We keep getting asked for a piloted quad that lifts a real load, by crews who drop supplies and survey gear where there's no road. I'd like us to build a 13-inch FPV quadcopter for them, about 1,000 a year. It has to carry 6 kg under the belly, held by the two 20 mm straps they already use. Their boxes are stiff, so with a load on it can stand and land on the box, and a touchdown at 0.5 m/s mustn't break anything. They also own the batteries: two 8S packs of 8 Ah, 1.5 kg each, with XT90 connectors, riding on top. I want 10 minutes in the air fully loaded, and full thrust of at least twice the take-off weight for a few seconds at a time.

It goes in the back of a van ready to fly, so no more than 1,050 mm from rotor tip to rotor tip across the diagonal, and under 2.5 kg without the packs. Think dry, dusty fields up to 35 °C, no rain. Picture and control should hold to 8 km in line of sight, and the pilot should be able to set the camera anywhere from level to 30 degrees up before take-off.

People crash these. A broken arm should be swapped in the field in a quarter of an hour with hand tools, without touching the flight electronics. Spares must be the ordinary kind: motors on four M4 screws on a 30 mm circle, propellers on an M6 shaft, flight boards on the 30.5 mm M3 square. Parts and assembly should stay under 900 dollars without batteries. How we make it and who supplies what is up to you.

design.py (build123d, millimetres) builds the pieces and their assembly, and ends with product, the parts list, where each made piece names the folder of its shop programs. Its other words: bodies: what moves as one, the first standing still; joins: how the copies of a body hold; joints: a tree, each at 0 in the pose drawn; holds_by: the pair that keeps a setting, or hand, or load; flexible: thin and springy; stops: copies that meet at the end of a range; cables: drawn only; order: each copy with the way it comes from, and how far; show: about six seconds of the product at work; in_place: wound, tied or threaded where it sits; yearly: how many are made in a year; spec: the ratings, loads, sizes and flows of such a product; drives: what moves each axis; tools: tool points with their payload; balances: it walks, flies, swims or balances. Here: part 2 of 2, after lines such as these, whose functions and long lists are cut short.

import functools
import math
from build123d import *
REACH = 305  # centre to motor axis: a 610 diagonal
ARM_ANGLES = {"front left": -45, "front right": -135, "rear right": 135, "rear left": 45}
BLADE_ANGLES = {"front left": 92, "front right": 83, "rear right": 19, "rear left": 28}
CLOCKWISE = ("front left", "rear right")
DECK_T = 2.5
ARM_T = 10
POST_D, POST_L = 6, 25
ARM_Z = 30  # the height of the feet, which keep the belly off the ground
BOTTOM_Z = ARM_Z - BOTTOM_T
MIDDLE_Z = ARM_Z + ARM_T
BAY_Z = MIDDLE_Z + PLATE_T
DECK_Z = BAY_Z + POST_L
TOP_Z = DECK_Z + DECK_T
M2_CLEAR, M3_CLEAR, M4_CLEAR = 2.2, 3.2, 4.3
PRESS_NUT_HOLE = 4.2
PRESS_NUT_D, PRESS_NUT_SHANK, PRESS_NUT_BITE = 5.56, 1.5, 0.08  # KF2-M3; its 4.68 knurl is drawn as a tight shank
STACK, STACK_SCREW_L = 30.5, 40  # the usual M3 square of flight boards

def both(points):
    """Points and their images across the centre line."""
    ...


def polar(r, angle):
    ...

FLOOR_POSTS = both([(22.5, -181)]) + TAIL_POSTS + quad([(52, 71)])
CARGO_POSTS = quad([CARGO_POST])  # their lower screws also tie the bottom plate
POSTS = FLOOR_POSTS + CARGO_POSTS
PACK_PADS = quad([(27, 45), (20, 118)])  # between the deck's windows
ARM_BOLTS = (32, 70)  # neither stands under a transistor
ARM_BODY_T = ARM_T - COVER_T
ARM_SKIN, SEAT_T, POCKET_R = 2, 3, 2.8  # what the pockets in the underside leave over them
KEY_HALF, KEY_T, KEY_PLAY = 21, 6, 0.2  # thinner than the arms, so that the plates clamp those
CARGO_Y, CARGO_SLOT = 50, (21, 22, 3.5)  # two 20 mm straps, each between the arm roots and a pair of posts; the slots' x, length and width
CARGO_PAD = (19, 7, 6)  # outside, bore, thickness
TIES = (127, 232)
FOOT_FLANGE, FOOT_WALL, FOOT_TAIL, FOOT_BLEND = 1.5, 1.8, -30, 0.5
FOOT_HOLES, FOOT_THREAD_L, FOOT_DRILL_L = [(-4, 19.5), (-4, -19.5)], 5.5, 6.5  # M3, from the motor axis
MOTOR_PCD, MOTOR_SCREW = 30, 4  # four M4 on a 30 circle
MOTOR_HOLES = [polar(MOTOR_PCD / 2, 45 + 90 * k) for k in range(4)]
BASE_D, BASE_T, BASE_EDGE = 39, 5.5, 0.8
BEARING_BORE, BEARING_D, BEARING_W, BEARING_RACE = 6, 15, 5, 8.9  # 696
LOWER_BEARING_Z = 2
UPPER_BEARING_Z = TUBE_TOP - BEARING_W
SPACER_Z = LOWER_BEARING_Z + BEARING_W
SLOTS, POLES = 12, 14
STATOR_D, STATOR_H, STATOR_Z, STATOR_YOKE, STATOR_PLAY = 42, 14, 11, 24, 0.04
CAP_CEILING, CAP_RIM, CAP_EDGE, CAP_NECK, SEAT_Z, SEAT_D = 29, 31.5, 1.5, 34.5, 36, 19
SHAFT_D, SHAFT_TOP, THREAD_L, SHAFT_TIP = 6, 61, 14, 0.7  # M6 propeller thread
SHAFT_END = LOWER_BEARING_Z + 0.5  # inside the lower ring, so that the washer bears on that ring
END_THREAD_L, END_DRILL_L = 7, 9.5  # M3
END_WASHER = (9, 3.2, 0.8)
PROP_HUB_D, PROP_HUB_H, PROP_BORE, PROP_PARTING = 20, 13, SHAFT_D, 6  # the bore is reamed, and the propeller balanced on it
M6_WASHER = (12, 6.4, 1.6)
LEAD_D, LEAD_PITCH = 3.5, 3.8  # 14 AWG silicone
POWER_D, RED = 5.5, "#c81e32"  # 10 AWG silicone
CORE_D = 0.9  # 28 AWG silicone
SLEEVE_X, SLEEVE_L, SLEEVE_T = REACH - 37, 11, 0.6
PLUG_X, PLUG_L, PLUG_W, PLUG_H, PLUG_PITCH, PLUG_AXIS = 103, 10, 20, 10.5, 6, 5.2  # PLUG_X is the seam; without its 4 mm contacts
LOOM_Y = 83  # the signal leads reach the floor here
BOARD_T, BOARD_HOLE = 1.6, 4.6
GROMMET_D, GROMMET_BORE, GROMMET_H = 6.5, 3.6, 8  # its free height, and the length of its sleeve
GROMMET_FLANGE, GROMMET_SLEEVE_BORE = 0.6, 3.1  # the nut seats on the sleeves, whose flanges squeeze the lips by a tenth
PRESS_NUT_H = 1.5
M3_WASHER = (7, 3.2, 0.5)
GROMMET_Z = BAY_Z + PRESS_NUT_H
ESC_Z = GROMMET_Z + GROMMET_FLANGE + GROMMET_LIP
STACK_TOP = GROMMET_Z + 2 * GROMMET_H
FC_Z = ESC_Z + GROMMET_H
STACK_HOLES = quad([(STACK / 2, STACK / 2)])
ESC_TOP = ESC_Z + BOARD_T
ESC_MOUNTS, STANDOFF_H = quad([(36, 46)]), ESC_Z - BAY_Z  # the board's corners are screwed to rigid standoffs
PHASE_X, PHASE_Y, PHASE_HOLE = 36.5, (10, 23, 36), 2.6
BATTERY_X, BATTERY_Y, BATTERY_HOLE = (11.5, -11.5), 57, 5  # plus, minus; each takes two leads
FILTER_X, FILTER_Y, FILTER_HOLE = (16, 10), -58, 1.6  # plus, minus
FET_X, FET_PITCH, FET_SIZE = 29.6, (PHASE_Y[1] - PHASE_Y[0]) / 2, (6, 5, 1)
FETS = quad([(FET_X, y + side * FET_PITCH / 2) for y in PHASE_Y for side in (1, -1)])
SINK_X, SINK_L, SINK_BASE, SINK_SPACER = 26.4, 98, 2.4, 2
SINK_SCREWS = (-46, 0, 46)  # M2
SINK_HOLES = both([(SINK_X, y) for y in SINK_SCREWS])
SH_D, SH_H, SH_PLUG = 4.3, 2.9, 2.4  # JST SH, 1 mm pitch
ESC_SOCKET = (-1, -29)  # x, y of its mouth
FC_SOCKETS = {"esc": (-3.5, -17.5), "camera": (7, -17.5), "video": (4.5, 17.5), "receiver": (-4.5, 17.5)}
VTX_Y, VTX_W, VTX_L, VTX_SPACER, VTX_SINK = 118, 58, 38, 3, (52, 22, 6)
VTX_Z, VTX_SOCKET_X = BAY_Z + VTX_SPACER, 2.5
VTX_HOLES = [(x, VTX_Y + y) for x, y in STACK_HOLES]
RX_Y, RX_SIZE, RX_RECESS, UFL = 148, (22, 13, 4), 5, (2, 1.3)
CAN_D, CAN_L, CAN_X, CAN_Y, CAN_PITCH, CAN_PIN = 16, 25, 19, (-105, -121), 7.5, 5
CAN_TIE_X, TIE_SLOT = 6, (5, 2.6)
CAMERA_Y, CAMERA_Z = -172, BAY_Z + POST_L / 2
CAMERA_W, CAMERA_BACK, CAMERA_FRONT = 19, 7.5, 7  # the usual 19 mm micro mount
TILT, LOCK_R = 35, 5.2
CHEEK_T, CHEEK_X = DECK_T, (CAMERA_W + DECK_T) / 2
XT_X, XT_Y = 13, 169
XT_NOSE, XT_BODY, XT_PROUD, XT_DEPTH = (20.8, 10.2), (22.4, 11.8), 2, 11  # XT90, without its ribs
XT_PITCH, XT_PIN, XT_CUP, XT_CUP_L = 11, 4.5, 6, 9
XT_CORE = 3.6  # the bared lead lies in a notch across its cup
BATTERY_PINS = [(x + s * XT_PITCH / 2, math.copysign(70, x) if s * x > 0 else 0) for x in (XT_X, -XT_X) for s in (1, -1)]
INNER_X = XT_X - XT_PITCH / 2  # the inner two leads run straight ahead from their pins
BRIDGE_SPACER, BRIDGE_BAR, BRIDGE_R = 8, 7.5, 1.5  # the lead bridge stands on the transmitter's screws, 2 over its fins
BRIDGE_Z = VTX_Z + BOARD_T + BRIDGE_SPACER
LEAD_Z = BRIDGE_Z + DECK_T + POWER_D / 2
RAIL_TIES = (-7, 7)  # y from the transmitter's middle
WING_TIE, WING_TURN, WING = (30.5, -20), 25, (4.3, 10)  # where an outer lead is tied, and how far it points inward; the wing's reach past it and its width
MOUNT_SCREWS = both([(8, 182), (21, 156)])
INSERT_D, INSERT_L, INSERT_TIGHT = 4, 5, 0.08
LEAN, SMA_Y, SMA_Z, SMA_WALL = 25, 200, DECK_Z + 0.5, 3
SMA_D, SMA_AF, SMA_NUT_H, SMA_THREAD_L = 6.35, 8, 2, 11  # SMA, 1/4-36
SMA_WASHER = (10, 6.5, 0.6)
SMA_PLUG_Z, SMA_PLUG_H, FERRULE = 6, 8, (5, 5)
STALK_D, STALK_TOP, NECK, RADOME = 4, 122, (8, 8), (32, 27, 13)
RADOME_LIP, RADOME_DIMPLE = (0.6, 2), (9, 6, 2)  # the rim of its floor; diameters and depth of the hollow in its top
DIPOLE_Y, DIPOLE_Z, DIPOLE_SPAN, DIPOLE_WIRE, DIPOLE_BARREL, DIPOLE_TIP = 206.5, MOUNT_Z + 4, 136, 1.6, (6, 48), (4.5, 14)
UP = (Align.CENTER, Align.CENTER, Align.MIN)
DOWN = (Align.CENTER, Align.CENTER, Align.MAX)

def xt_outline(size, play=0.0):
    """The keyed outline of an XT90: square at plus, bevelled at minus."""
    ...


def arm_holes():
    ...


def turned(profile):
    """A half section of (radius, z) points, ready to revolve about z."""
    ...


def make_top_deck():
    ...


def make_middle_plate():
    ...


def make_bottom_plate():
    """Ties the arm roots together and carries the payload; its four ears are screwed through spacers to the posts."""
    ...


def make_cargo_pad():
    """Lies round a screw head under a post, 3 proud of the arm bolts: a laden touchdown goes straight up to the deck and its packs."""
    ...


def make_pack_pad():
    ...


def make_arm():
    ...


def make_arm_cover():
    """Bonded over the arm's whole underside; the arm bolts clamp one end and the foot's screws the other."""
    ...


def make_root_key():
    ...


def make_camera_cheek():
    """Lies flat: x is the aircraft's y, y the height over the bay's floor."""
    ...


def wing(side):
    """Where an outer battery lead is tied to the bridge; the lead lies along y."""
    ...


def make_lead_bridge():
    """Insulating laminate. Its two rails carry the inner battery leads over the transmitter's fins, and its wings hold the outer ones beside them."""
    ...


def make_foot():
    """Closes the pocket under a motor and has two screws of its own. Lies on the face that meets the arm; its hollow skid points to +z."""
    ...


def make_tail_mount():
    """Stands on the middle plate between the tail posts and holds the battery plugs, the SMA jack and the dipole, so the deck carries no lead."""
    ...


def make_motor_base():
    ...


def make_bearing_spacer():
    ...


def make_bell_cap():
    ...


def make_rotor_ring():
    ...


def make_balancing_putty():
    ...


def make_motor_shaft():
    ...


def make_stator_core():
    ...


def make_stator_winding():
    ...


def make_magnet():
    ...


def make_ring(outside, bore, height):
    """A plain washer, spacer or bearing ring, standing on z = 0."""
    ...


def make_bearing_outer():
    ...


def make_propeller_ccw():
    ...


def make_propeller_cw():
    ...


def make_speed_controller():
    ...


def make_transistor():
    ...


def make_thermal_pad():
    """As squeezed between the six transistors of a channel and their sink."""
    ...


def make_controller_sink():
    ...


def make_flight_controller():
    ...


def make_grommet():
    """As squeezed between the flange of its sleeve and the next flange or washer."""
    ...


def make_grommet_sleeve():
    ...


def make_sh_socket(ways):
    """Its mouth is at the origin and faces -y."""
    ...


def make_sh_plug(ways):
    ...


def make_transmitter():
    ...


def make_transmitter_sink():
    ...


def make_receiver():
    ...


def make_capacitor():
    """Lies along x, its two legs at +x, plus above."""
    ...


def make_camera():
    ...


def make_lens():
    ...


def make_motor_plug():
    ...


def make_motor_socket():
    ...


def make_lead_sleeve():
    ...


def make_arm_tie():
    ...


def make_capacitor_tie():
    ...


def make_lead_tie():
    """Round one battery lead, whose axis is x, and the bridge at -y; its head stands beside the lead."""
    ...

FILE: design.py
def make_battery_plug():
    """z = 0 is the shoulder under the deck."""
    top = DECK_T + XT_PROUD
    with BuildPart() as housing:
        extrude(xt_outline(XT_NOSE), top)
        extrude(xt_outline(XT_BODY), -XT_DEPTH)
        extrude(Pos(0, 0, top) * xt_outline(XT_NOSE, -1.3), -XT_DEPTH, mode=Mode.SUBTRACT)
        with GridLocations(XT_PITCH, 0, 2, 1):
            Hole(XT_PIN / 2)
    return housing.part


def make_battery_pin():
    with BuildPart() as pin:
        with Locations((0, 0, -XT_DEPTH)):
            Cylinder(XT_PIN / 2, XT_DEPTH + DECK_T + XT_PROUD - 1, align=UP)
            fillet(pin.faces().sort_by(Axis.Z)[-1].edges(), 1.2)
            Cylinder(XT_CUP / 2, XT_CUP_L, align=DOWN)
        with BuildSketch(Plane.XZ):  # the notch faces -y
            with Locations((0, POWER_D / 2 - XT_DEPTH - XT_CUP_L)):
                Circle(XT_CORE / 2)
                Rectangle(XT_CORE, POWER_D, align=(Align.CENTER, Align.MAX))
        extrude(amount=XT_CUP, mode=Mode.SUBTRACT)
    return pin.part


def make_sma_jack():
    """z = 0 is the seat of its nut."""
    with BuildPart() as jack:
        with BuildSketch(Plane.XY.offset(-SMA_WALL)):
            RegularPolygon(SMA_AF / 2, 6, major_radius=False, rotation=30)
        extrude(amount=-2.5)
        with Locations((0, 0, -SMA_WALL)):
            Cylinder(SMA_D / 2, SMA_WALL + SMA_THREAD_L, align=UP)
            Cylinder(2, 8, align=DOWN)
    return jack.part


def make_sma_nut():
    with BuildPart() as nut:
        with BuildSketch():
            RegularPolygon(SMA_AF / 2, 6, major_radius=False)
            Circle(SMA_D / 2, mode=Mode.SUBTRACT)
        extrude(amount=SMA_NUT_H)
    return nut.part


def make_antenna_plug():
    with BuildPart() as plug:
        with BuildSketch(Plane.XY.offset(SMA_PLUG_Z)):
            RegularPolygon(SMA_AF / 2, 6, major_radius=False)
        extrude(amount=SMA_PLUG_H - 1)
        with Locations((0, 0, SMA_PLUG_Z)):
            Cylinder(FERRULE[0] / 2, SMA_PLUG_H + FERRULE[1], align=UP)
            Cylinder(SMA_D / 2, SMA_THREAD_L - SMA_PLUG_Z, align=UP, mode=Mode.SUBTRACT)
    return plug.part


def make_video_antenna():
    low, top = SMA_PLUG_Z + SMA_PLUG_H + FERRULE[1], STALK_TOP + RADOME[2]
    mouth, floor, deep = RADOME_DIMPLE
    with BuildPart() as antenna:
        revolve(turned([(0, low), (STALK_D / 2, low), (STALK_D / 2, STALK_TOP - NECK[1] - 2), (NECK[0] / 2, STALK_TOP - NECK[1]), (NECK[0] / 2, STALK_TOP),
                        (RADOME[0] / 2 - RADOME_LIP[0], STALK_TOP), (RADOME[1] / 2, top), (mouth / 2, top), (floor / 2, top - deep), (0, top - deep)]), Axis.Z)
        fillet([e for e in antenna.edges().filter_by(GeomType.CIRCLE) if e.radius > NECK[0]], 1.5)
        with Locations((0, 0, STALK_TOP)):
            Cylinder(RADOME[0] / 2, RADOME_LIP[1], align=UP)
    return antenna.part


def make_dipole():
    with BuildPart() as dipole:
        for d, length in (DIPOLE_BARREL, (DIPOLE_WIRE, DIPOLE_SPAN)):
            Cylinder(d / 2, length, rotation=(0, 90, 0))
        with Locations(*both([((DIPOLE_SPAN - DIPOLE_TIP[1]) / 2, 0)])):
            Cylinder(DIPOLE_TIP[0] / 2, DIPOLE_TIP[1], rotation=(0, 90, 0))
    return dipole.part


# ================================================================ standard fasteners
def make_screw(d, length, head_d, head_h, key, button=False):
    with BuildPart() as screw:
        if button:
            with BuildSketch(Plane.XZ):
                with BuildLine():
                    Polyline((0.4 * head_d / 2 + 0.2, head_h), (0, head_h), (0, 0), (head_d / 2, 0), (head_d / 2, 0.15 * head_h))
                    RadiusArc((head_d / 2, 0.15 * head_h), (0.4 * head_d / 2 + 0.2, head_h), -0.6 * head_d)
                make_face()
            revolve(axis=Axis.Z)
        else:
            Cylinder(head_d / 2, head_h, align=UP)
            chamfer(screw.edges().sort_by(Axis.Z)[-1], d / 12)
        Cylinder(d / 2, length, align=DOWN)
        chamfer(screw.faces().sort_by(Axis.Z)[0].edges(), 0.12 * d)
        with BuildSketch(Plane.XY.offset(head_h)):
            RegularPolygon(key / 2, 6, major_radius=False)
        extrude(amount=-0.55 * head_h, mode=Mode.SUBTRACT)
    return screw.part


def make_cap_screw(d, length):
    return make_screw(d, length, {2: 3.8, 3: 5.5, 4: 7}[d], d, {2: 1.5, 3: 2.5, 4: 3}[d])


def make_button_screw(length):
    return make_screw(3, length, 5.7, 1.65, 2, button=True)


def make_lock_nut(d, flats, hexagon, height):
    with BuildPart() as nut:
        with BuildSketch():
            RegularPolygon(flats / 2, 6, major_radius=False)
        extrude(amount=hexagon)
        with Locations((0, 0, hexagon)):
            Cone(0.47 * flats, 0.4 * flats, height - hexagon, align=UP)
        Hole(d / 2)
    return nut.part


def make_press_nut(height=PRESS_NUT_H):
    with BuildPart() as nut:
        Cylinder(PRESS_NUT_D / 2, height, align=UP)
        Cylinder((PRESS_NUT_HOLE + PRESS_NUT_BITE) / 2, PRESS_NUT_SHANK, align=DOWN)
        Hole(1.5)
    return nut.part


def make_insert():
    with BuildPart() as insert:
        Cylinder(INSERT_D / 2, INSERT_L, align=DOWN)
        Hole(1.5)
    return insert.part


def make_post():
    with BuildPart() as post:
        Cylinder(POST_D / 2, POST_L, align=UP)
        chamfer(post.edges().filter_by(GeomType.CIRCLE), 0.2)
        Hole(1.5)
    return post.part


# ================================================================ places
FLIP = Rot(180, 0, 0)
ON_ARM = [Rot(0, 0, a) * Pos(0, 0, MIDDLE_Z) for a in ARM_ANGLES.values()]
MOTORS = [arm * Pos(REACH, 0, 0) for arm in ON_ARM]
ROTORS = [motor * Rot(0, 0, BLADE_ANGLES[name] - ARM_ANGLES[name]) for name, motor in zip(ARM_ANGLES, MOTORS)]
HANDS = [name in CLOCKWISE for name in ARM_ANGLES]
BEARINGS = [motor * Pos(0, 0, z) for motor in MOTORS for z in (LOWER_BEARING_Z, UPPER_BEARING_Z)]
CAMERA = Pos(0, CAMERA_Y, CAMERA_Z)
CAMERA_SEATS = [CAMERA * Pos(s * (CHEEK_X + CHEEK_T / 2), y, 0) * Rot(0, s * 90, 0) for s in (1, -1) for y in (0, LOCK_R)]
SMA = Pos(0, SMA_Y, SMA_Z) * Rot(-LEAN, 0, 0)
PINS = [Pos(x, XT_Y, DECK_Z) * Rot(0, 0, turn) for x, turn in BATTERY_PINS]
BRIDGE = Pos(0, VTX_Y, BRIDGE_Z)
LEAD_TIES = [Pos(0, VTX_Y, LEAD_Z) * place * Rot(90, 0, 0) * Rot(0, side * 90, 0) for side in (1, -1) for place in (wing(side), *[Pos(-side * INNER_X, y) for y in RAIL_TIES])]
SH_8 = [Pos(*ESC_SOCKET, ESC_TOP), Pos(*FC_SOCKETS["esc"], FC_Z + BOARD_T)]
SH_4 = [Pos(*FC_SOCKETS[name], FC_Z + BOARD_T) * Rot(0, 0, turn) for name, turn in (("camera", 0), ("receiver", 180))]  # both 5 V
SH_5 = Pos(*FC_SOCKETS["video"], FC_Z + BOARD_T) * Rot(0, 0, 180)  # the only 10 V socket has a size of its own

if __name__ == "__main__":
    arm, foot, cheek, post, press_nut = make_arm(), make_foot(), make_camera_cheek(), make_post(), make_press_nut()
    base, core, winding, cap, ring, shaft = make_motor_base(), make_stator_core(), make_stator_winding(), make_bell_cap(), make_rotor_ring(), make_motor_shaft()
    magnet, outer, inner, bearing_spacer = make_magnet(), make_bearing_outer(), make_ring(BEARING_RACE, BEARING_BORE, BEARING_W), make_bearing_spacer()
    end_washer, prop_washer, spacer, insert = make_ring(*END_WASHER), make_ring(*M6_WASHER), make_ring(6, 3.2, VTX_SPACER), make_insert()
    cw, ccw, prop_nut, stack_nut = make_propeller_cw(), make_propeller_ccw(), make_lock_nut(6, 10, 5.2, 7), make_lock_nut(3, 5.5, 2.4, 4)
    arm_bolt, stack_screw, motor_screw, small_screw = make_cap_screw(3, 18), make_cap_screw(3, STACK_SCREW_L), make_cap_screw(4, 8), make_cap_screw(2, 6)
    short_screw, plate_screw, long_screw, putty, cargo_pad = make_button_screw(6), make_button_screw(8), make_button_screw(10), make_balancing_putty(), make_cargo_pad()
    transistor, thermal_pad, sink, sink_spacer = make_transistor(), make_thermal_pad(), make_controller_sink(), make_ring(4, M2_CLEAR, SINK_SPACER)
    plug, socket, sleeve, tie, grommet, can = make_motor_plug(), make_motor_socket(), make_lead_sleeve(), make_arm_tie(), make_grommet(), make_capacitor()
    xt, pin, socket_8, plug_8, socket_4, plug_4 = make_battery_plug(), make_battery_pin(), make_sh_socket(8), make_sh_plug(8), make_sh_socket(4), make_sh_plug(4)
    cover, cargo_spacer, through_screw, bridge_spacer, lead_tie = make_arm_cover(), make_ring(POST_D, M3_CLEAR, ARM_T), make_button_screw(20), make_ring(6, M3_CLEAR, BRIDGE_SPACER), make_lead_tie()
    standoff, grommet_sleeve, stack_washer, pack_pad = make_press_nut(STANDOFF_H), make_grommet_sleeve(), make_ring(*M3_WASHER), make_pack_pad()
    assembly = Compound(children=[
        Pos(0, 0, MIDDLE_Z) * make_middle_plate(),  # Middle plate-1
        Pos(0, 0, BOTTOM_Z) * make_bottom_plate(),  # Bottom plate-1
        Pos(0, 0, DECK_Z) * make_top_deck(),  # Top deck-1
        *[Pos(x, y, TOP_Z) * pack_pad for x, y in PACK_PADS],  # Pack pad
        Pos(0, 0, MIDDLE_Z - KEY_T) * make_root_key(),  # Root key-1
        Pos(0, 0, MIDDLE_Z - KEY_T) * FLIP * long_screw,  # Key screw-1
        *[Pos(x, y, BOTTOM_Z) * FLIP * cargo_pad for x, y in CARGO_POSTS],  # Cargo pad
        *[Pos(x, y, ARM_Z) * cargo_spacer for x, y in CARGO_POSTS],  # Cargo spacer
        *[Pos(x, y, BOTTOM_Z) * FLIP * through_screw for x, y in CARGO_POSTS],  # Cargo screw
        *[place * Pos(0, 0, -ARM_BODY_T) * arm for place in ON_ARM],  # Arm
        *[place * Pos(0, 0, -ARM_T) * cover for place in ON_ARM],  # Arm cover
        *[Pos(x, y, BAY_Z) * press_nut for x, y in arm_holes()],  # Press nut
        *[Pos(x, y, MIDDLE_Z) * FLIP * press_nut for x, y in VTX_HOLES],  # Press nut
        Pos(0, 0, BAY_Z) * press_nut,  # Press nut-17
        *[place * Pos(r, 0, BOTTOM_Z - MIDDLE_Z) * FLIP * arm_bolt for place in ON_ARM for r in ARM_BOLTS],  # Arm bolt
        *[Pos(x, y, BOTTOM_Z) * FLIP * stack_screw for x, y in STACK_HOLES],  # Stack screw
        *[Pos(x, y, BAY_Z) * post for x, y in POSTS],  # Post
        *[Pos(x, y, MIDDLE_Z) * FLIP * plate_screw for x, y in FLOOR_POSTS],  # Plate screw
        *[Pos(x, y, TOP_Z) * plate_screw for x, y in POSTS + MOUNT_SCREWS],  # Plate screw
        *[motor * Pos(0, 0, -ARM_T) * FLIP * foot for motor in MOTORS],  # Foot
        *[motor * Pos(x, y, -ARM_T - FOOT_FLANGE) * FLIP * plate_screw for motor in MOTORS for x, y in FOOT_HOLES],  # Foot screw
        *[motor * Pos(x, y, -SEAT_T) * FLIP * motor_screw for motor in MOTORS for x, y in MOTOR_HOLES],  # Motor screw
        *[motor * base for motor in MOTORS],  # Motor base
        *[motor * core for motor in MOTORS],  # Stator core
        *[motor * winding for motor in MOTORS],  # Stator winding
        *[place * outer for place in BEARINGS],  # Bearing outer ring
        *[place * inner for place in BEARINGS],  # Bearing inner ring
        *[rotor * shaft for rotor in ROTORS],  # Motor shaft
        *[rotor * cap for rotor in ROTORS],  # Bell cap
        *[rotor * ring for rotor in ROTORS],  # Rotor ring
        *[rotor * Rot(0, 0, 360 * k / POLES) * magnet for rotor in ROTORS for k in range(POLES)],  # Magnet
        *[rotor * putty for rotor in ROTORS],  # Balancing putty
        *[rotor * Pos(0, 0, SPACER_Z) * bearing_spacer for rotor in ROTORS],  # Bearing spacer
        *[rotor * Pos(0, 0, LOWER_BEARING_Z) * FLIP * end_washer for rotor in ROTORS],  # End washer
        *[rotor * Pos(0, 0, LOWER_BEARING_Z - END_WASHER[2]) * FLIP * short_screw for rotor in ROTORS],  # End screw
        *[rotor * Pos(0, 0, SEAT_Z) * cw for rotor, clockwise in zip(ROTORS, HANDS) if clockwise],  # Propeller CW
        *[rotor * Pos(0, 0, SEAT_Z) * ccw for rotor, clockwise in zip(ROTORS, HANDS) if not clockwise],  # Propeller CCW
        *[rotor * Pos(0, 0, SEAT_Z + PROP_HUB_H) * prop_washer for rotor in ROTORS],  # Propeller washer
        *[rotor * Pos(0, 0, SEAT_Z + PROP_HUB_H + M6_WASHER[2]) * prop_nut for rotor in ROTORS],  # Propeller nut
        *[place * Pos(SLEEVE_X, 0, 0) * sleeve for place in ON_ARM],  # Lead sleeve
        *[place * Pos(PLUG_X, 0, 0) * plug for place in ON_ARM],  # Motor plug
        *[place * Pos(PLUG_X, 0, 0) * socket for place in ON_ARM],  # Motor socket
        *[place * Pos(x, 0, -ARM_T) * tie for place in ON_ARM for x in TIES],  # Arm tie
        Pos(0, 0, ESC_Z) * make_speed_controller(),  # Speed controller-1
        *[Pos(x, y, ESC_TOP) * transistor for x, y in FETS],  # Power transistor
        *[Pos(x, y, ESC_Z) * FLIP * transistor for x, y in FETS],  # Power transistor
        *[Pos(x, y, BAY_Z) * standoff for x, y in ESC_MOUNTS],  # Board standoff
        *[Pos(x, y, ESC_TOP) * short_screw for x, y in ESC_MOUNTS],  # Board screw
        *[Pos(x, y, ESC_TOP + FET_SIZE[2]) * thermal_pad for x in (FET_X, -FET_X) for y in (PHASE_Y[1], -PHASE_Y[1])],  # Thermal pad
        *[Pos(x, 0, ESC_TOP + SINK_SPACER) * sink for x in (SINK_X, -SINK_X)],  # Controller heat sink
        *[Pos(x, y, ESC_TOP) * sink_spacer for x, y in SINK_HOLES],  # Sink spacer
        *[Pos(x, y, ESC_Z) * FLIP * small_screw for x, y in SINK_HOLES],  # Sink screw
        Pos(0, 0, FC_Z) * make_flight_controller(),  # Flight controller-1
        *[Pos(x, y, GROMMET_Z + k * GROMMET_H + GROMMET_FLANGE) * grommet for k in range(2) for x, y in STACK_HOLES],  # Grommet
        *[Pos(x, y, GROMMET_Z + k * GROMMET_H) * grommet_sleeve for k in range(2) for x, y in STACK_HOLES],  # Grommet sleeve
        *[Pos(x, y, STACK_TOP) * stack_washer for x, y in STACK_HOLES],  # Stack washer
        *[Pos(x, y, STACK_TOP + M3_WASHER[2]) * stack_nut for x, y in STACK_HOLES],  # Stack nut
        *[place * socket_8 for place in SH_8],  # Ribbon socket
        *[place * plug_8 for place in SH_8],  # Ribbon plug
        *[place * socket_4 for place in SH_4],  # Signal socket
        *[place * plug_4 for place in SH_4],  # Signal plug
        SH_5 * make_sh_socket(5),  # Video socket-1
        SH_5 * make_sh_plug(5),  # Video plug-1
        *[Pos(x, y, BAY_Z) * spacer for x, y in VTX_HOLES],  # Transmitter spacer
        Pos(0, VTX_Y, VTX_Z) * make_transmitter(),  # Video transmitter-1
        Pos(0, VTX_Y, VTX_Z) * make_transmitter_sink(),  # Transmitter heat sink-1
        *[Pos(x, y, VTX_Z + BOARD_T) * bridge_spacer for x, y in VTX_HOLES],  # Bridge spacer
        BRIDGE * make_lead_bridge(),  # Lead bridge-1
        *[Pos(x, y, BRIDGE_Z + DECK_T) * through_screw for x, y in VTX_HOLES],  # Transmitter screw
        Pos(0, RX_Y, BAY_Z) * make_receiver(),  # Receiver-1
        *[Pos(CAN_X, y, BAY_Z + CAN_D / 2) * can for y in CAN_Y],  # Capacitor
        Pos(CAN_TIE_X, sum(CAN_Y) / 2, BAY_Z) * make_capacitor_tie(),  # Capacitor tie-1
        *[Plane.YZ.location * Pos(0, BAY_Z, s * CHEEK_X - CHEEK_T / 2) * cheek for s in (1, -1)],  # Camera cheek
        CAMERA * make_camera(),  # Camera-1
        CAMERA * make_lens(),  # Camera lens-1
        *[place * small_screw for place in CAMERA_SEATS],  # Camera screw
        make_tail_mount(),  # Tail mount-1
        *[Pos(x, y, DECK_Z) * insert for x, y in MOUNT_SCREWS],  # Insert
        *[Pos(x, XT_Y, DECK_Z) * xt for x in (XT_X, -XT_X)],  # Battery plug
        *[place * pin for place in PINS],  # Battery pin
        *[place * lead_tie for place in LEAD_TIES],  # Lead tie
        SMA * make_sma_jack(),  # SMA jack-1
        SMA * make_ring(*SMA_WASHER),  # SMA washer-1
        SMA * Pos(0, 0, SMA_WASHER[2]) * make_sma_nut(),  # SMA nut-1
        SMA * make_antenna_plug(),  # Antenna plug-1
        SMA * make_video_antenna(),  # Video antenna-1
        Pos(0, DIPOLE_Y, DIPOLE_Z) * make_dipole(),  # Dipole-1
    ])


# ================================================================ cables
def at(place, x, y, z):
    return [round(v, 2) for v in (place * Pos(x, y, z)).position]


def way(place, x, y, z):
    return [round(v, 3) for v in (place * Pos(x, y, z)).position - place.position]


def cable(d, finish, *points, place=Pos()):
    """Points are (x, y, z, dx, dy, dz) on the frame, or begin with the name of another body."""
    return {"d": d, "finish": finish, "through": [[p[0] if len(p) > 6 else "frame", at(place, *p[-6:-3]), way(place, *p[-3:])] for p in points]}

def motor_leads():
    leads, low, sleeved = [], LEAD_PITCH / 2, SLEEVE_T + LEAD_PITCH / 2
    for angle, arm in zip(ARM_ANGLES.values(), ON_ARM):
        sx, sy = (math.copysign(1, v) for v in polar(1, angle))
        for k, pad_y in zip((-1, 0, 1), PHASE_Y):
            side = k * sx * sy
            y = side * LEAD_PITCH
            leads.append(cable(LEAD_D, "black rubber", (REACH - 15.5, y, STATOR_Z - 3.5, -0.75, 0, -0.66), (SLEEVE_X + SLEEVE_L - 1, y, sleeved, -1, 0, 0), (SLEEVE_X, y, sleeved, -1, 0, 0),
                               (TIES[1] + 5, y, low, -1, 0, 0), (TIES[1] - 5, y, low, -1, 0, 0), (TIES[0] + 5, y, low, -1, 0, 0), (TIES[0], y, low, -1, 0, 0),
                               (PLUG_X + PLUG_L - 1, side * PLUG_PITCH, PLUG_AXIS, -1, side * 0.15, 0.35), place=arm))
            mouth, pad = Vector(*at(arm, PLUG_X - PLUG_L + 1, side * PLUG_PITCH, PLUG_AXIS)), Vector(sx * PHASE_X, sy * pad_y, ESC_TOP + LEAD_D / 2)
            run = Vector(pad.X - mouth.X, pad.Y - mouth.Y)
            leads.append(cable(LEAD_D, "black rubber", (*mouth, *way(arm, -1, 0, 0)), (*(pad - run * 0.4), *run.normalized()), (*pad, *run.normalized())))
    return leads


def battery_leads():
    """Each lies across its cup, leaves by its well and is tied to the bridge. The outer two loop out beside the transmitter; the inner two pass over it on the rails and then cross, plus above."""
    leads, cup, pad, bar = [], POWER_D / 2 - XT_DEPTH - XT_CUP_L, ESC_TOP + POWER_D / 2, (STACK + BRIDGE_BAR) / 2
    for k, (pin, (x, turn)) in enumerate(zip(PINS, BATTERY_PINS)):
        s, plus = math.copysign(1, x), k % 2 == 0
        to = BATTERY_X[k % 2] + math.copysign(POWER_D / 2, BATTERY_X[k % 2]) * (1 if turn else -1)
        well = [(*at(pin, 0, -out, cup), *way(pin, 0, -1, 0)) for out in (XT_CUP / 2 - 0.5, 7)]
        if turn:
            seat = Pos(0, VTX_Y, LEAD_Z) * wing(s)
            run = [*well, (s * 43, 140, BAY_Z + 13, 0, -1, 0.25), *[(*at(seat, 0, y, 0), *way(seat, 0, -1, 0)) for y in (WING[1] / 2, -WING[1] / 2)],
                   (s * 20.5, 82, LEAD_Z - 2.5, -s * 0.75, -1, -0.4), (to, BATTERY_Y + 2.5, pad, 0, -1, 0)]
        else:
            run = [well[0], (x, 152, LEAD_Z - 5, 0, -1, 0.8), (x, VTX_Y + bar, LEAD_Z, 0, -1, 0), (x, VTX_Y - bar, LEAD_Z, 0, -1, 0),
                   (0, 79, LEAD_Z + 1 if plus else LEAD_Z - 6, -s * 0.85, -1, -0.2 if plus else -0.4), (to, BATTERY_Y + 2.5, pad, 0, -1, -0.7 * plus)]
        leads.append(cable(POWER_D, f"{RED} rubber" if plus else "black rubber", *run))
    return leads


def filter_leads():
    leads, leg = [], CAN_X + CAN_PIN - 1
    for side, to, finish in zip((1, -1), FILTER_X, (f"{RED} rubber", "black rubber")):
        z = BAY_Z + (CAN_D + side * CAN_PITCH) / 2
        leads.append(cable(2.4, finish, (leg, CAN_Y[1], z, 0.6, 1, 0), (leg, CAN_Y[0], z, -0.6, 1, 0)))
        leads.append(cable(2.4, finish, (leg, CAN_Y[0], z, 0, 1, 0), (to + 2, -80, BAY_Z + 8 + 2 * side, -0.3, 1, 0), (to, FILTER_Y - 5, ESC_TOP + 1.6, 0, 1, 0), (to, FILTER_Y, ESC_TOP + 1.2, 0, 1, 0)))
    return leads


def loom(colours, *points):
    """Cores side by side at the 1 mm pitch of their plugs."""
    shifts = [k - (len(colours) - 1) / 2 for k in range(len(colours))]
    return [cable(CORE_D, f"{colour} rubber", *[(*p[:-6], p[-6] + shift, *p[-5:]) for p in points]) for colour, shift in zip(colours, shifts)]


def signal_leads():
    low, high = ESC_TOP + SH_H / 2, FC_Z + BOARD_T + SH_H / 2
    (ex, ey), (fx, fy), (cx, _), (vx, vy), (rx, _) = ESC_SOCKET, *FC_SOCKETS.values()
    vtx, turn, over, ufl = VTX_Z + BOARD_T + 1.7, (high - low) / 2, BAY_Z + CAN_D + 3, BAY_Z + BOARD_T + UFL[1]
    jack = (*at(SMA, 0, 0, -SMA_WALL - 8), *way(SMA, 0, 0, 1))
    four = (RED, "black", "#d2b428", "white")
    return [
        *loom((RED, *["black"] * 7), (ex, ey - SH_PLUG, low, 0, -1, 0), (ex, ey - SH_PLUG - turn - 0.5, low + turn, 0, 0, 1), (ex, ey - SH_PLUG, high, 0, 1, 0), (fx, fy - SH_PLUG, high, 0, 1, 0)),
        *loom((*four[:3], "black"), ("camera", 0, CAMERA_Y + CAMERA_BACK, CAMERA_Z + 3, 0, 1, 0), (-4, -145, BAY_Z + 14, 0, 1, 0), (-2, CAN_Y[1], over, 0, 1, 0), (0, CAN_Y[0] + 5, over, 0, 1, 0),
              (1.5, -40, over, 0.1, 1, 0), (cx, fy - SH_PLUG, high, 0, 1, 0)),
        *loom(("white", "black", *four[2::-1]), (vx, vy + SH_PLUG, high, 0, 1, 0), (VTX_SOCKET_X, 38, high, 0, 1, 0), (VTX_SOCKET_X, LOOM_Y, BAY_Z + 3, 0, 1, 0),
              (VTX_SOCKET_X, VTX_Y - VTX_L / 2, vtx, 0, 1, 0)),
        *loom(four[::-1], (rx, vy + SH_PLUG, high, 0, 1, 0), (-3, 38, high, 0, 1, 0), (-3, LOOM_Y, BAY_Z + 1.4, 0, 1, 0), (-3, RX_Y - RX_SIZE[1] / 2, BAY_Z + 1.6, 0, 1, 0)),
        cable(1.8, "#8a5a30 rubber", (0, VTX_Y + VTX_L / 2, vtx, 0, 1, 0), (0, 182, vtx + 0.5, 0, 1, 0), jack),
        cable(1.1, "black rubber", (0, RX_Y + (RX_SIZE[1] - RX_RECESS) / 2, ufl, 0, 1, 0), (0, 195, ufl + 1, 0, 1, 0.15), (0, DIPOLE_Y, DIPOLE_Z - DIPOLE_BARREL[0] / 2, 0, 0, 1)),
    ]


# ================================================================ product
def copies(name, first, last=None):
    return [f"{name}-{n}" for n in range(first, (last or first) + 1)]


def of_motor(name, k, each=1):
    return copies(name, k * each + 1, k * each + each)


def propeller_of(k):
    return f"Propeller {'CW' if HANDS[k] else 'CCW'}-{k // 2 + 1}"


def thread(male, d, pitch, start, end):
    return {"male": male, "d": d, "pitch": pitch, "from": list(start), "to": list(end)}


def put(names, direction, travel):
    return {"put": names, "from": list(direction), "travel": travel}


def motor_steps(k):
    n = k + 1
    (lower, upper) = zip(of_motor("Bearing outer ring", k, 2), of_motor("Bearing inner ring", k, 2))
    return [
        {"group": f"bell {n}", "steps": [{"put": [f"Bell cap-{n}"]}, put([f"Motor shaft-{n}"], BELOW, 45), put([f"Rotor ring-{n}"], BELOW, 35), put(of_motor("Magnet", k, POLES), BELOW, 30),
                                         {"put": [f"Balancing putty-{n}"], "in_place": "poured"}]},  # on the balancing machine
        {"group": f"motor {n}", "steps": [{"put": [f"Motor base-{n}"]}, put(list(lower), BELOW, 12), put([f"Bearing spacer-{n}"], ABOVE, 25), put(list(upper), ABOVE, 10),
                                          put([f"Stator core-{n}", f"Stator winding-{n}"], ABOVE, 25), put([f"@bell {n}"], ABOVE, 35),
                                          put([f"End washer-{n}"], BELOW, 8), put([f"End screw-{n}"], BELOW, 12)]},
        put([f"@motor {n}"], ABOVE, 20), put(of_motor("Motor screw", k, 4), BELOW, 25), put([f"Foot-{n}"], BELOW, 12), put(of_motor("Foot screw", k, 2), BELOW, 20),
        put([f"Lead sleeve-{n}"], ABOVE, 60) | {"path": [way(ON_ARM[k], -8, 0, 0), [0, 0, 20]]},
        {"group": f"motor plug {n}", "steps": [{"put": [f"Motor socket-{n}"]}, put([f"Motor plug-{n}"], way(ON_ARM[k], 1, 0, 0), 12)]},
        put([f"@motor plug {n}"], ABOVE, 20), {"put": of_motor("Arm tie", k, 2), "in_place": "tied"},
    ]


ABOVE, BELOW, AHEAD, ASTERN, LEFT, RIGHT = (0, 0, 1), (0, 0, -1), (0, -1, 0), (0, 1, 0), (1, 0, 0), (-1, 0, 0)
SMA_UP = way(SMA, 0, 0, 1)
LAMINATE = {"material": "phenolic laminate", "finish": "#2a2a2c plastic"}
STATOR = "wound stator 4214, 12 slots, 440 KV, 65 A peak"
MOTOR_PLUG = {"bought": "keyed three-pole motor connector pair, 4 mm gold bullets, 50 A, 90 A peak", "material": "PA6", "finish": "#262626 plastic", "grams": 6}
XT90 = "XT90 panel plug, male, 90 A, 120 A peak"
CAMERA_UNIT = "analogue FPV camera 19 mm, 1500 TVL, 5 V 0.6 W, M2 brass inserts"
VTX_UNIT = "video transmitter 5.8 GHz, 25 mW to 3 W, 7 to 28 V"
ANTENNA = "5.8 GHz mushroom antenna, SMA"
SMA_PITCH = 25.4 / 36
TIE = {"bought": "cable tie 2.5 x 160, nylon, 80 N", "material": "pa66", "finish": "black plastic", "flexible": True}
ROTOR_NAMES = [f"rotor {name}" for name in ARM_ANGLES]
FC_SOCKET_COPIES = ["Ribbon socket-2", "Video socket-1", *copies("Signal socket", 1, 2)]
LOCKED_THREADS = [
    ("Key screw-1", "Press nut-17"),
    *zip(copies("Sink screw", 1, 6), 3 * copies("Controller heat sink", 1, 2)),
    *[(screw, f"Arm-{k + 1}") for k in range(4) for screw in of_motor("Foot screw", k, 2)],
    *zip(copies("End screw", 1, 4), copies("Motor shaft", 1, 4)),
    *[(screw, f"Motor base-{k + 1}") for k in range(4) for screw in of_motor("Motor screw", k, 4)],
    *[pair for k in range(4) for pair in zip(of_motor("Arm bolt", k, 2), of_motor("Press nut", k, 3)[1:])],
    *zip(copies("Plate screw", 1, 24), copies("Post", 1, 8) + copies("Post", 1, 12) + copies("Insert", 1, 4)),
    *zip(copies("Cargo screw", 1, 4), copies("Post", 9, 12)),
    *zip(copies("Board screw", 1, 4), copies("Board standoff", 1, 4)),
    *zip(copies("Transmitter screw", 1, 4), copies("Press nut", 13, 16)),
    *[(screw, "Camera-1") for screw in copies("Camera screw", 1, 4)],
]

product = {
    "name": "13-inch FPV quadcopter",
    "yearly": 1000,
    "pieces": {
        "Top deck": {"folder": "top_deck", **LAMINATE},
        "Middle plate": {"folder": "middle_plate", **LAMINATE},
        "Bottom plate": {"folder": "bottom_plate", "material": "aluminium 6061-T6", "finish": "black anodised"},
        "Arm": {"folder": "arm", "material": "aluminium 7075-T6", "finish": "black anodised",
                "threads": [thread(False, 3, 0.5, (REACH + x, y, 0), (REACH + x, y, FOOT_THREAD_L)) for x, y in FOOT_HOLES]},
        "Arm cover": {"folder": "arm_cover", "material": "aluminium 6061-T6", "finish": "black anodised"},
        "Lead bridge": {"folder": "lead_bridge", "material": "phenolic laminate", "finish": "#2a2a2c plastic"},
        "Root key": {"folder": "root_key", **LAMINATE},
        "Camera cheek": {"folder": "camera_cheek", **LAMINATE},
        "Foot": {"folder": "foot", "material": "PA6-GF30", "finish": "black plastic"},
        "Cargo pad": {"folder": "cargo_pad", "material": "rubber EPDM", "finish": "black rubber"},
        "Tail mount": {"folder": "tail_mount", "material": "ASA", "finish": "#2a2a2e plastic"},
        "Motor base": {"folder": "motor_base", "material": "aluminium 6061-T6", "finish": "black anodised",
                       "threads": [thread(False, MOTOR_SCREW, 0.7, (x, y, 0), (x, y, BASE_T)) for x, y in MOTOR_HOLES]},
        "Bell cap": {"folder": "bell_cap", "material": "aluminium 7075-T6", "finish": "black anodised"},
        "Bearing spacer": {"folder": "bearing_spacer", "material": "aluminium 6061-T6", "finish": "aluminium"},
        "Rotor ring": {"folder": "rotor_ring", "material": "structural steel S355", "finish": "black paint"},
        "Motor shaft": {"folder": "motor_shaft", "material": "stainless steel 420", "finish": "stainless steel",
                        "threads": [thread(True, SHAFT_D, 1, (0, 0, SHAFT_TOP - THREAD_L), (0, 0, SHAFT_TOP)), thread(False, 3, 0.5, (0, 0, SHAFT_END), (0, 0, SHAFT_END + END_THREAD_L))]},
        "Propeller CW": {"folder": "propeller_cw", "material": "PA6-GF30", "finish": "#333335 plastic"},
        "Propeller CCW": {"folder": "propeller_ccw", "material": "PA6-GF30", "finish": "#333335 plastic"},
        "Speed controller": {"folder": "speed_controller", "material": "FR4", "finish": "black plastic"},
        "Controller heat sink": {"folder": "controller_sink", "material": "aluminium 6063-T6", "finish": "black anodised",
                                 "threads": [thread(False, 2, 0.4, (0, y, 0), (0, y, SINK_BASE)) for y in SINK_SCREWS]},
        "Flight controller": {"folder": "flight_controller", "material": "FR4", "finish": "black plastic"},
        "Stator core": {"bought": STATOR, "material": "electrical steel", "finish": "#3c5a3c paint", "grams": 60},
        "Stator winding": {"bought": STATOR, "material": "copper", "finish": "copper", "grams": 46},
        "Magnet": {"bought": "arc magnet N52SH, 7.5 x 14 x 1.35", "material": "neodymium", "finish": "nickel", "grams": 1.05},
        "Bearing outer ring": {"bought": "BEARING 696"},
        "Bearing inner ring": {"bought": "BEARING 696"},
        "Balancing putty": {"bought": "epoxy resin balancing putty", "material": "resin", "finish": "#2850b4 plastic", "grams": 0.02},
        "End washer": {"bought": "large or penny washer ISO7093 M3, 9 x 0.8, zinc steel", "material": "mild steel", "finish": "zinc steel", "grams": 0.35},
        "End screw": {"bought": "ISO7380 M3x6"},
        "Motor screw": {"bought": "ISO4762 M4x8", "finish": "blackened steel"},
        "Foot screw": {"bought": "ISO7380 M3x8", "finish": "blackened steel"},
        "Key screw": {"bought": "ISO7380 M3x10", "finish": "blackened steel"},
        "Sink screw": {"bought": "ISO4762 M2x6"},
        "Sink spacer": {"bought": "round spacer M2 x 2, bore 2.2, outside 4, nylon", "material": "pa6", "finish": "white plastic", "grams": 0.02},
        "Power transistor": {"bought": "MOSFET CSD18540Q5B, 60 V 100 A, 5 x 6", "material": "epoxy", "finish": "black plastic", "grams": 0.1},
        "Thermal pad": {"bought": "thermal gap pad 6 x 37.5 x 1.25, 6 W/mK", "material": "silicone", "finish": "#8090a8 rubber", "grams": 0.8},
        "Propeller washer": {"bought": "ISO7089 M6", "finish": "blackened steel"},
        "Propeller nut": {"bought": "ISO7040 M6", "finish": "blackened steel"},
        "Arm bolt": {"bought": "ISO4762 M3x18", "finish": "blackened steel"},
        "Stack screw": {"bought": "socket cap screw M3 x 40, fully threaded, class 12.9", "material": "alloy steel", "finish": "blackened steel", "grams": 2.2,
                        "threads": [thread(True, 3, 0.5, (0, 0, 0), (0, 0, -STACK_SCREW_L))]},
        "Stack washer": {"bought": "ISO7089 M3"},
        "Stack nut": {"bought": "ISO10511 M3"},
        "Board screw": {"bought": "ISO7380 M3x6"},
        "Cargo screw": {"bought": "ISO7380 M3x20", "finish": "blackened steel"},
        "Plate screw": {"bought": "ISO7380 M3x8", "finish": "blackened steel"},
        "Transmitter screw": {"bought": "ISO7380 M3x20"},
        "Camera screw": {"bought": "ISO4762 M2x6", "finish": "blackened steel"},
        "Press nut": {"bought": "knurled broaching nut for laminate, KF2-M3", "material": "mild steel", "finish": "zinc steel", "grams": 0.3,
                      "threads": [thread(False, 3, 0.5, (0, 0, -PRESS_NUT_SHANK), (0, 0, PRESS_NUT_H))]},
        "Board standoff": {"bought": "knurled broaching standoff for laminate, M3 x 5, threaded through", "material": "mild steel", "finish": "zinc steel", "grams": 0.8,
                           "threads": [thread(False, 3, 0.5, (0, 0, -PRESS_NUT_SHANK), (0, 0, STANDOFF_H))]},
        "Insert": {"bought": "INSERT M3x5"},
        "Post": {"bought": "aluminium round spacer M3 x 25, threaded, outside 6", "material": "aluminium", "finish": "black anodised", "grams": 1.51,
                 "threads": [thread(False, 3, 0.5, (0, 0, 0), (0, 0, POST_L))]},
        "Transmitter spacer": {"bought": "round spacer M3 x 3, bore 3.2, outside 6, nylon", "material": "pa6", "finish": "black plastic", "grams": 0.07},
        "Bridge spacer": {"bought": "round spacer M3 x 8, bore 3.2, outside 6, nylon", "material": "pa6", "finish": "black plastic", "grams": 0.18},
        "Cargo spacer": {"bought": "aluminium round spacer M3 x 10, plain, outside 6", "material": "aluminium", "finish": "black anodised", "grams": 0.55},
        "Pack pad": {"bought": "self-adhesive EPDM pad 30 x 16 x 3", "material": "rubber EPDM", "finish": "black rubber", "grams": 1.7},
        "Grommet": {"bought": "silicone damping grommet M3 x 8, for a sleeve", "material": "silicone", "finish": "#2850b4 rubber", "grams": 0.2},
        "Grommet sleeve": {"bought": "flanged grommet sleeve M3 x 8, bore 3.1, outside 3.6, steel", "material": "mild steel", "finish": "zinc steel", "grams": 0.27},
        "Lead sleeve": {"bought": "heat-shrink sleeve 12 mm, adhesive lined", "material": "PVC", "finish": "black plastic", "grams": 0.3, "flexible": True},
        "Motor plug": MOTOR_PLUG,
        "Motor socket": MOTOR_PLUG,
        "Arm tie": {**TIE, "grams": 0.25},
        "Capacitor tie": {**TIE, "grams": 0.35},
        "Lead tie": {**TIE, "grams": 0.2},
        "Ribbon socket": {"bought": "JST SH connector pair, 8 ways", "material": "PA6", "finish": "white plastic", "grams": 0.2},
        "Ribbon plug": {"bought": "JST SH connector pair, 8 ways", "material": "PA6", "finish": "white plastic", "grams": 0.1},
        "Signal socket": {"bought": "JST SH connector pair, 4 ways", "material": "PA6", "finish": "white plastic", "grams": 0.1},
        "Signal plug": {"bought": "JST SH connector pair, 4 ways", "material": "PA6", "finish": "white plastic", "grams": 0.1},
        "Video socket": {"bought": "JST SH connector pair, 5 ways", "material": "PA6", "finish": "white plastic", "grams": 0.1},
        "Video plug": {"bought": "JST SH connector pair, 5 ways", "material": "PA6", "finish": "white plastic", "grams": 0.1},
        "Video transmitter": {"bought": VTX_UNIT, "material": "FR4", "finish": "#1e5a3c plastic", "grams": 10},
        "Transmitter heat sink": {"bought": VTX_UNIT, "material": "aluminium", "finish": "black anodised", "grams": 11},
        "Receiver": {"bought": "control receiver 915 MHz, sleeved, 5 V 0.5 W", "material": "FR4", "finish": "black plastic", "grams": 2},
        "Capacitor": {"bought": "low-ESR electrolytic capacitor 1000 uF 50 V, 16 x 25", "material": "aluminium", "finish": "#3c3a1e plastic", "grams": 7.5},
        "Camera": {"bought": CAMERA_UNIT, "material": "ABS", "finish": "black plastic", "grams": 9,
                   "threads": [thread(False, 2, 0.4, (s * CAMERA_W / 2, y, 0), (s * (CAMERA_W / 2 - 4.5), y, 0)) for s in (1, -1) for y in (0, LOCK_R)]},
        "Camera lens": {"bought": CAMERA_UNIT, "material": "glass", "finish": "#30343c plastic", "grams": 1},
        "Battery plug": {"bought": XT90, "material": "PA6", "finish": "#f0b414 plastic", "grams": 3},
        "Battery pin": {"bought": XT90, "material": "brass", "finish": "gold", "grams": 2.5},
        "SMA jack": {"bought": "SMA bulkhead jack with MMCX lead", "material": "brass", "finish": "gold", "grams": 4, "threads": [thread(True, SMA_D, SMA_PITCH, (0, 0, -SMA_WALL), (0, 0, SMA_THREAD_L))]},
        "SMA washer": {"bought": "SMA washer 1/4, 10 x 0.6", "material": "brass", "finish": "gold", "grams": 0.2},
        "SMA nut": {"bought": "SMA nut 1/4-36", "material": "brass", "finish": "gold", "grams": 0.4, "threads": [thread(False, SMA_D, SMA_PITCH, (0, 0, 0), (0, 0, SMA_NUT_H))]},
        "Antenna plug": {"bought": ANTENNA, "material": "brass", "finish": "gold", "grams": 3, "threads": [thread(False, SMA_D, SMA_PITCH, (0, 0, SMA_PLUG_Z), (0, 0, SMA_THREAD_L))]},
        "Video antenna": {"bought": ANTENNA, "material": "ABS", "finish": "black plastic", "grams": 11},
        "Dipole": {"bought": "915 MHz T dipole antenna with U.FL lead", "material": "TPE", "finish": "black plastic", "grams": 4},
    },
    "bodies": {
        "frame": ["Middle plate-1"],
        **{name: [propeller_of(k), *of_motor("Magnet", k, POLES), *of_motor("Bearing inner ring", k, 2),
                  *[f"{piece}-{k + 1}" for piece in ("Motor shaft", "Bell cap", "Rotor ring", "Balancing putty", "Bearing spacer", "End washer", "End screw", "Propeller washer", "Propeller nut")]]
           for k, name in enumerate(ROTOR_NAMES)},
        "camera": ["Camera-1", "Camera lens-1", *copies("Camera screw", 1, 4)],
    },
    "joins": [
        *[[nut, "Middle plate-1", "press"] for nut in copies("Press nut", 1, 17) + copies("Board standoff", 1, 4)],
        *[[insert, "Tail mount-1", "press"] for insert in copies("Insert", 1, 4)],  # melted in, round their knurl
        *[join for k, n in enumerate(range(1, 5)) for join in (
            [f"Stator core-{n}", f"Motor base-{n}", "glue"], [f"Motor shaft-{n}", f"Bell cap-{n}", "press"], [f"Bell cap-{n}", f"Rotor ring-{n}", "press"],
            [f"Arm cover-{n}", f"Arm-{n}", "glue"],  # toughened epoxy, 0.1 thick, on etched and primed lands
            [f"Motor socket-{n}", f"Arm-{n}", "glue"],  # double-sided tape
            *[[ring, f"Motor base-{n}", "press"] for ring in of_motor("Bearing outer ring", k, 2)],  # with retaining compound for 175 C
            [f"Balancing putty-{n}", f"Rotor ring-{n}", "glue"],
            *[[magnet, f"Rotor ring-{n}", "glue"] for magnet in of_motor("Magnet", k, POLES)],
            *[[tie, f"Arm-{n}", "tie"] for tie in of_motor("Arm tie", k, 2)])],
        *[[screw, nut, "glue"] for screw, nut in LOCKED_THREADS],  # medium thread lock, which a key undoes
        *[[part, "Speed controller-1", "solder"] for part in ("Ribbon socket-1", *copies("Power transistor", 1, 2 * len(FETS)))],
        *[[socket, "Flight controller-1", "solder"] for socket in FC_SOCKET_COPIES],
        *[[pad, f"Controller heat sink-{k + 1}", "glue"] for k in range(2) for pad in of_motor("Thermal pad", k, 2)],
        *[[pin, f"Battery plug-{k + 1}", "press"] for k in range(2) for pin in of_motor("Battery pin", k, 2)],
        *[[pad, "Bottom plate-1", "glue"] for pad in copies("Cargo pad", 1, 4)],
        *[[pad, "Top deck-1", "glue"] for pad in copies("Pack pad", 1, len(PACK_PADS))],
        *[[tie, "Lead bridge-1", "tie"] for tie in copies("Lead tie", 1, len(LEAD_TIES))],
        *[["Capacitor tie-1", held, "tie"] for held in ("Middle plate-1", *copies("Capacitor", 1, 2))],
        ["Receiver-1", "Middle plate-1", "glue"],  # double-sided tape
        ["Dipole-1", "Tail mount-1", "glue"],
    ],
    "joints": [
        *[{"name": name, "type": "hinge", "on": "frame", "moves": name, "at": at(motor, 0, 0, STATOR_Z), "axis": list(ABOVE)} for name, motor in zip(ROTOR_NAMES, MOTORS)],
        {"name": "camera tilt", "type": "hinge", "on": "frame", "moves": "camera", "at": at(CAMERA, 0, 0, 0), "axis": list(RIGHT), "range": [0, TILT], "holds_by": ["Camera screw-1", "Camera cheek-1"]},  # slackened to set, then tightened
    ],
    "stops": [{"joint": "camera tilt", "at": end, "between": ["Camera screw-2", "Camera cheek-1"]} for end in (0, TILT)],
    # 0.0217 N m an ampere. Hover at 11.5 kg: 6,500 rpm, 0.6 N m, 30 A. Full thrust, 6.3 kgf a rotor: 9,650 rpm, 1.4 N m, 65 A, 26 V
    "drives": [{"joint": name, "by": [f"Stator core-{k + 1}", f"Rotor ring-{k + 1}"], "rated": 0.65, "peak": 1.4, "speed": 60000, "brake": False} for k, name in enumerate(ROTOR_NAMES)],
    "tools": [{"on": "Bottom plate-1", "at": [0, 0, BOTTOM_Z - CARGO_PAD[2]], "payload_kg": 6}],  # strapped against the four pads, through the slots between them
    "balances": True,  # it flies
    # Rails
    #   battery   two 8S packs, charged alike and always plugged together, in parallel on the XT90 plugs: 29.6 V (33.6 V full), 67 A in loaded hover, 107 A steady at most,
    #             230 A for ten seconds; four 10 AWG leads to the speed controller; no fuse in the motors' supply, as on such aircraft. On the board are a surge diode and
    #             eight 150 uF polymer capacitors, 36 A rms together, for 29 A of ripple at 48 kHz; the two cans on 18 AWG leads damp the battery leads and take 2.6 A each
    #   gate      12 V 0.2 A and logic 3.3 V 0.1 A, made on the speed controller
    #   ribbon    battery voltage through a 1.5 A fuse, 0.6 A; the flight controller shows volts, amperes and used charge, and warns when the cells run low
    #   video     10 V 1 A, service 5 V 0.5 A and logic 3.3 V 0.2 A, made on the flight controller from the ribbon; diodes keep USB and the battery rail apart
    # Loads
    #   each motor      one channel of the speed controller: twelve transistors under a heat sink, a shunt and its amplifier. 40 A steady; its processor holds the motor
    #                   to 65 A (53 A rms a lead), ends any pulse at 74 A, cuts a blocked rotor and throttles back when hot;
    #                   three 14 AWG leads through its plug; braking is electrical, the angle comes from back-EMF
    #   throttle, current and telemetry signals   eight-way ribbon between the two boards
    #   camera          5 V and video, four-way lead to the flight controller
    #   transmitter     10 V, video and control, five-way lead; coax to the SMA jack
    #   receiver        5 V and serial, four-way lead; coax to the dipole
    #   stop            the pilot's disarm switch or loss of signal stops all four channels; pulling the battery plugs isolates them
    "cables": [*motor_leads(), *battery_leads(), *filter_leads(), *signal_leads()],
    "order": [
        {"put": ["Middle plate-1"]},
        put([*copies("Press nut", 1, 12), "Press nut-17", *copies("Board standoff", 1, 4)], ABOVE, 8), put(copies("Press nut", 13, 16), BELOW, 8),
        put(copies("Post", 1, 8), ABOVE, 10), put(copies("Plate screw", 1, 8), BELOW, 14),
        # each cover is bonded in a jig, on pins in the holes of both ends
        *[{"group": f"arm {n}", "steps": [{"put": [f"Arm-{n}"]}, put([f"Arm cover-{n}"], BELOW, 10)]} for n in range(1, 5)],
        # the frame stands upside down on its posts: the arms are laid into the key, and the bottom plate goes over them
        put(["Root key-1"], BELOW, 15), put(["Key screw-1"], BELOW, 18), *[put([f"@arm {n}"], BELOW, 15) for n in range(1, 5)],
        put(copies("Cargo spacer", 1, 4), BELOW, 15), put(["Bottom plate-1"], BELOW, 10), put(copies("Post", 9, 12), ABOVE, 10), put(copies("Cargo screw", 1, 4), BELOW, 25),
        put(copies("Arm bolt", 1, 8), BELOW, 25), put(copies("Stack screw", 1, 4), BELOW, 45), put(copies("Cargo pad", 1, 4), BELOW, 10),
        *[step for k in range(4) for step in motor_steps(k)],
        put(copies("Transmitter spacer", 1, 4), ABOVE, 30),
        {"group": "transmitter", "steps": [{"put": ["Video transmitter-1"]}, put(["Transmitter heat sink-1"], ABOVE, 10)]},
        put(["@transmitter"], ABOVE, 30), put(copies("Bridge spacer", 1, 4), ABOVE, 25), put(["Lead bridge-1"], ABOVE, 20), put(copies("Transmitter screw", 1, 4), ABOVE, 35),
        put(["Receiver-1"], ABOVE, 30), put(["Capacitor-1"], ABOVE, 30), put(["Capacitor-2"], ABOVE, 30), {"put": ["Capacitor tie-1"], "in_place": "tied"},
        *[{"group": f"sink {k + 1}", "steps": [{"put": of_motor("Controller heat sink", k)}, put(of_motor("Thermal pad", k, 2), BELOW, 6)]} for k in range(2)],
        {"group": "speed controller", "steps": [{"put": ["Speed controller-1"]}, put(["Ribbon socket-1", *copies("Power transistor", 1, len(FETS))], ABOVE, 20),
                                                put(copies("Power transistor", len(FETS) + 1, 2 * len(FETS)), BELOW, 10), put(copies("Grommet", 1, 4), ABOVE, 20), put(copies("Grommet sleeve", 1, 4), BELOW, 12),
                                                put(copies("Sink spacer", 1, 6), ABOVE, 20), put(["@sink 1"], ABOVE, 20), put(["@sink 2"], ABOVE, 20), put(copies("Sink screw", 1, 6), BELOW, 12)]},
        put(["@speed controller"], ABOVE, 30), put(copies("Board screw", 1, 4), ABOVE, 25), put(["Ribbon plug-1"], AHEAD, 14),
        {"group": "flight controller", "steps": [{"put": ["Flight controller-1"]}, put(FC_SOCKET_COPIES, ABOVE, 8), put(copies("Grommet", 5, 8), ABOVE, 12), put(copies("Grommet sleeve", 5, 8), BELOW, 12)]},
        put(["@flight controller"], ABOVE, 25), put(copies("Stack washer", 1, 4), ABOVE, 15), put(copies("Stack nut", 1, 4), ABOVE, 15),
        put(["Ribbon plug-2", "Signal plug-1"], AHEAD, 8), put(["Signal plug-2", "Video plug-1"], ASTERN, 8),
        {"group": "camera", "steps": [{"put": ["Camera-1"]}, put(["Camera lens-1"], AHEAD, 6), put(["Camera cheek-1"], LEFT, 10), put(["Camera cheek-2"], RIGHT, 10),
                                      put(copies("Camera screw", 1, 2), LEFT, 12), put(copies("Camera screw", 3, 4), RIGHT, 12)]},
        put(["@camera"], ABOVE, 35),
        *[{"group": f"battery plug {k + 1}", "steps": [{"put": of_motor("Battery plug", k)}, put(of_motor("Battery pin", k, 2), BELOW, 20)]} for k in range(2)],  # their leads are soldered on now
        {"group": "tail", "steps": [{"put": ["Tail mount-1"]}, put(copies("Insert", 1, 4), ABOVE, 10), put(["SMA jack-1"], [-v for v in SMA_UP], 35), put(["SMA washer-1"], SMA_UP, 16), put(["SMA nut-1"], SMA_UP, 16),
                                    put(["Dipole-1"], LEFT, 100), put(["@battery plug 1"], ABOVE, 28), put(["@battery plug 2"], ABOVE, 28)]},
        # with the bay still open, both coax leads are plugged and the battery leads soldered to their pads and tied
        put(["@tail"], ABOVE, 30), {"put": copies("Lead tie", 1, len(LEAD_TIES)), "in_place": "tied"},
        put(["Top deck-1"], ABOVE, 35), put(copies("Plate screw", 9, 24), ABOVE, 14), put(copies("Pack pad", 1, len(PACK_PADS)), ABOVE, 10),
        {"group": "antenna", "steps": [{"put": ["Antenna plug-1"]}, put(["Video antenna-1"], SMA_UP, 10)]},
        put(["@antenna"], SMA_UP, 15),
        put([propeller_of(k) for k in range(4)], ABOVE, 35), put(copies("Propeller washer", 1, 4), ABOVE, 20), put(copies("Propeller nut", 1, 4), ABOVE, 20),
    ],
    "show": [
        {"move": {"camera tilt": 25}, "seconds": 1},
        {"move": {name: -360 if clockwise else 360 for name, clockwise in zip(ROTOR_NAMES, HANDS)}, "seconds": 1.5, "steady": True},
        {"move": {name: -2520 if clockwise else 2520 for name, clockwise in zip(ROTOR_NAMES, HANDS)}, "seconds": 3, "steady": True},
        {"move": {"camera tilt": 0}, "seconds": 0.8},
    ],
    "spec": {
        "grams": 2380,
        "mates": [["Motor base-1", "PCD 30"], ["Flight controller-1", "holes 30.5"], ["Motor shaft-1", "M6"]],
        "volts": 29.6,
        "watts": 6700,
        "loads": [{"on": "Bell cap-1", "newtons": 62, "way": list(ABOVE)},  # full thrust; the four arms are alike
                  {"on": "Top deck-1", "newtons": 70, "way": list(BELOW)},  # packs at 2.2 g
                  *[{"on": "Bottom plate-1", "newtons": 68, "way": list(BELOW), "at": [0, y, ARM_Z]} for y in (-CARGO_Y, CARGO_Y)]],
    },
}
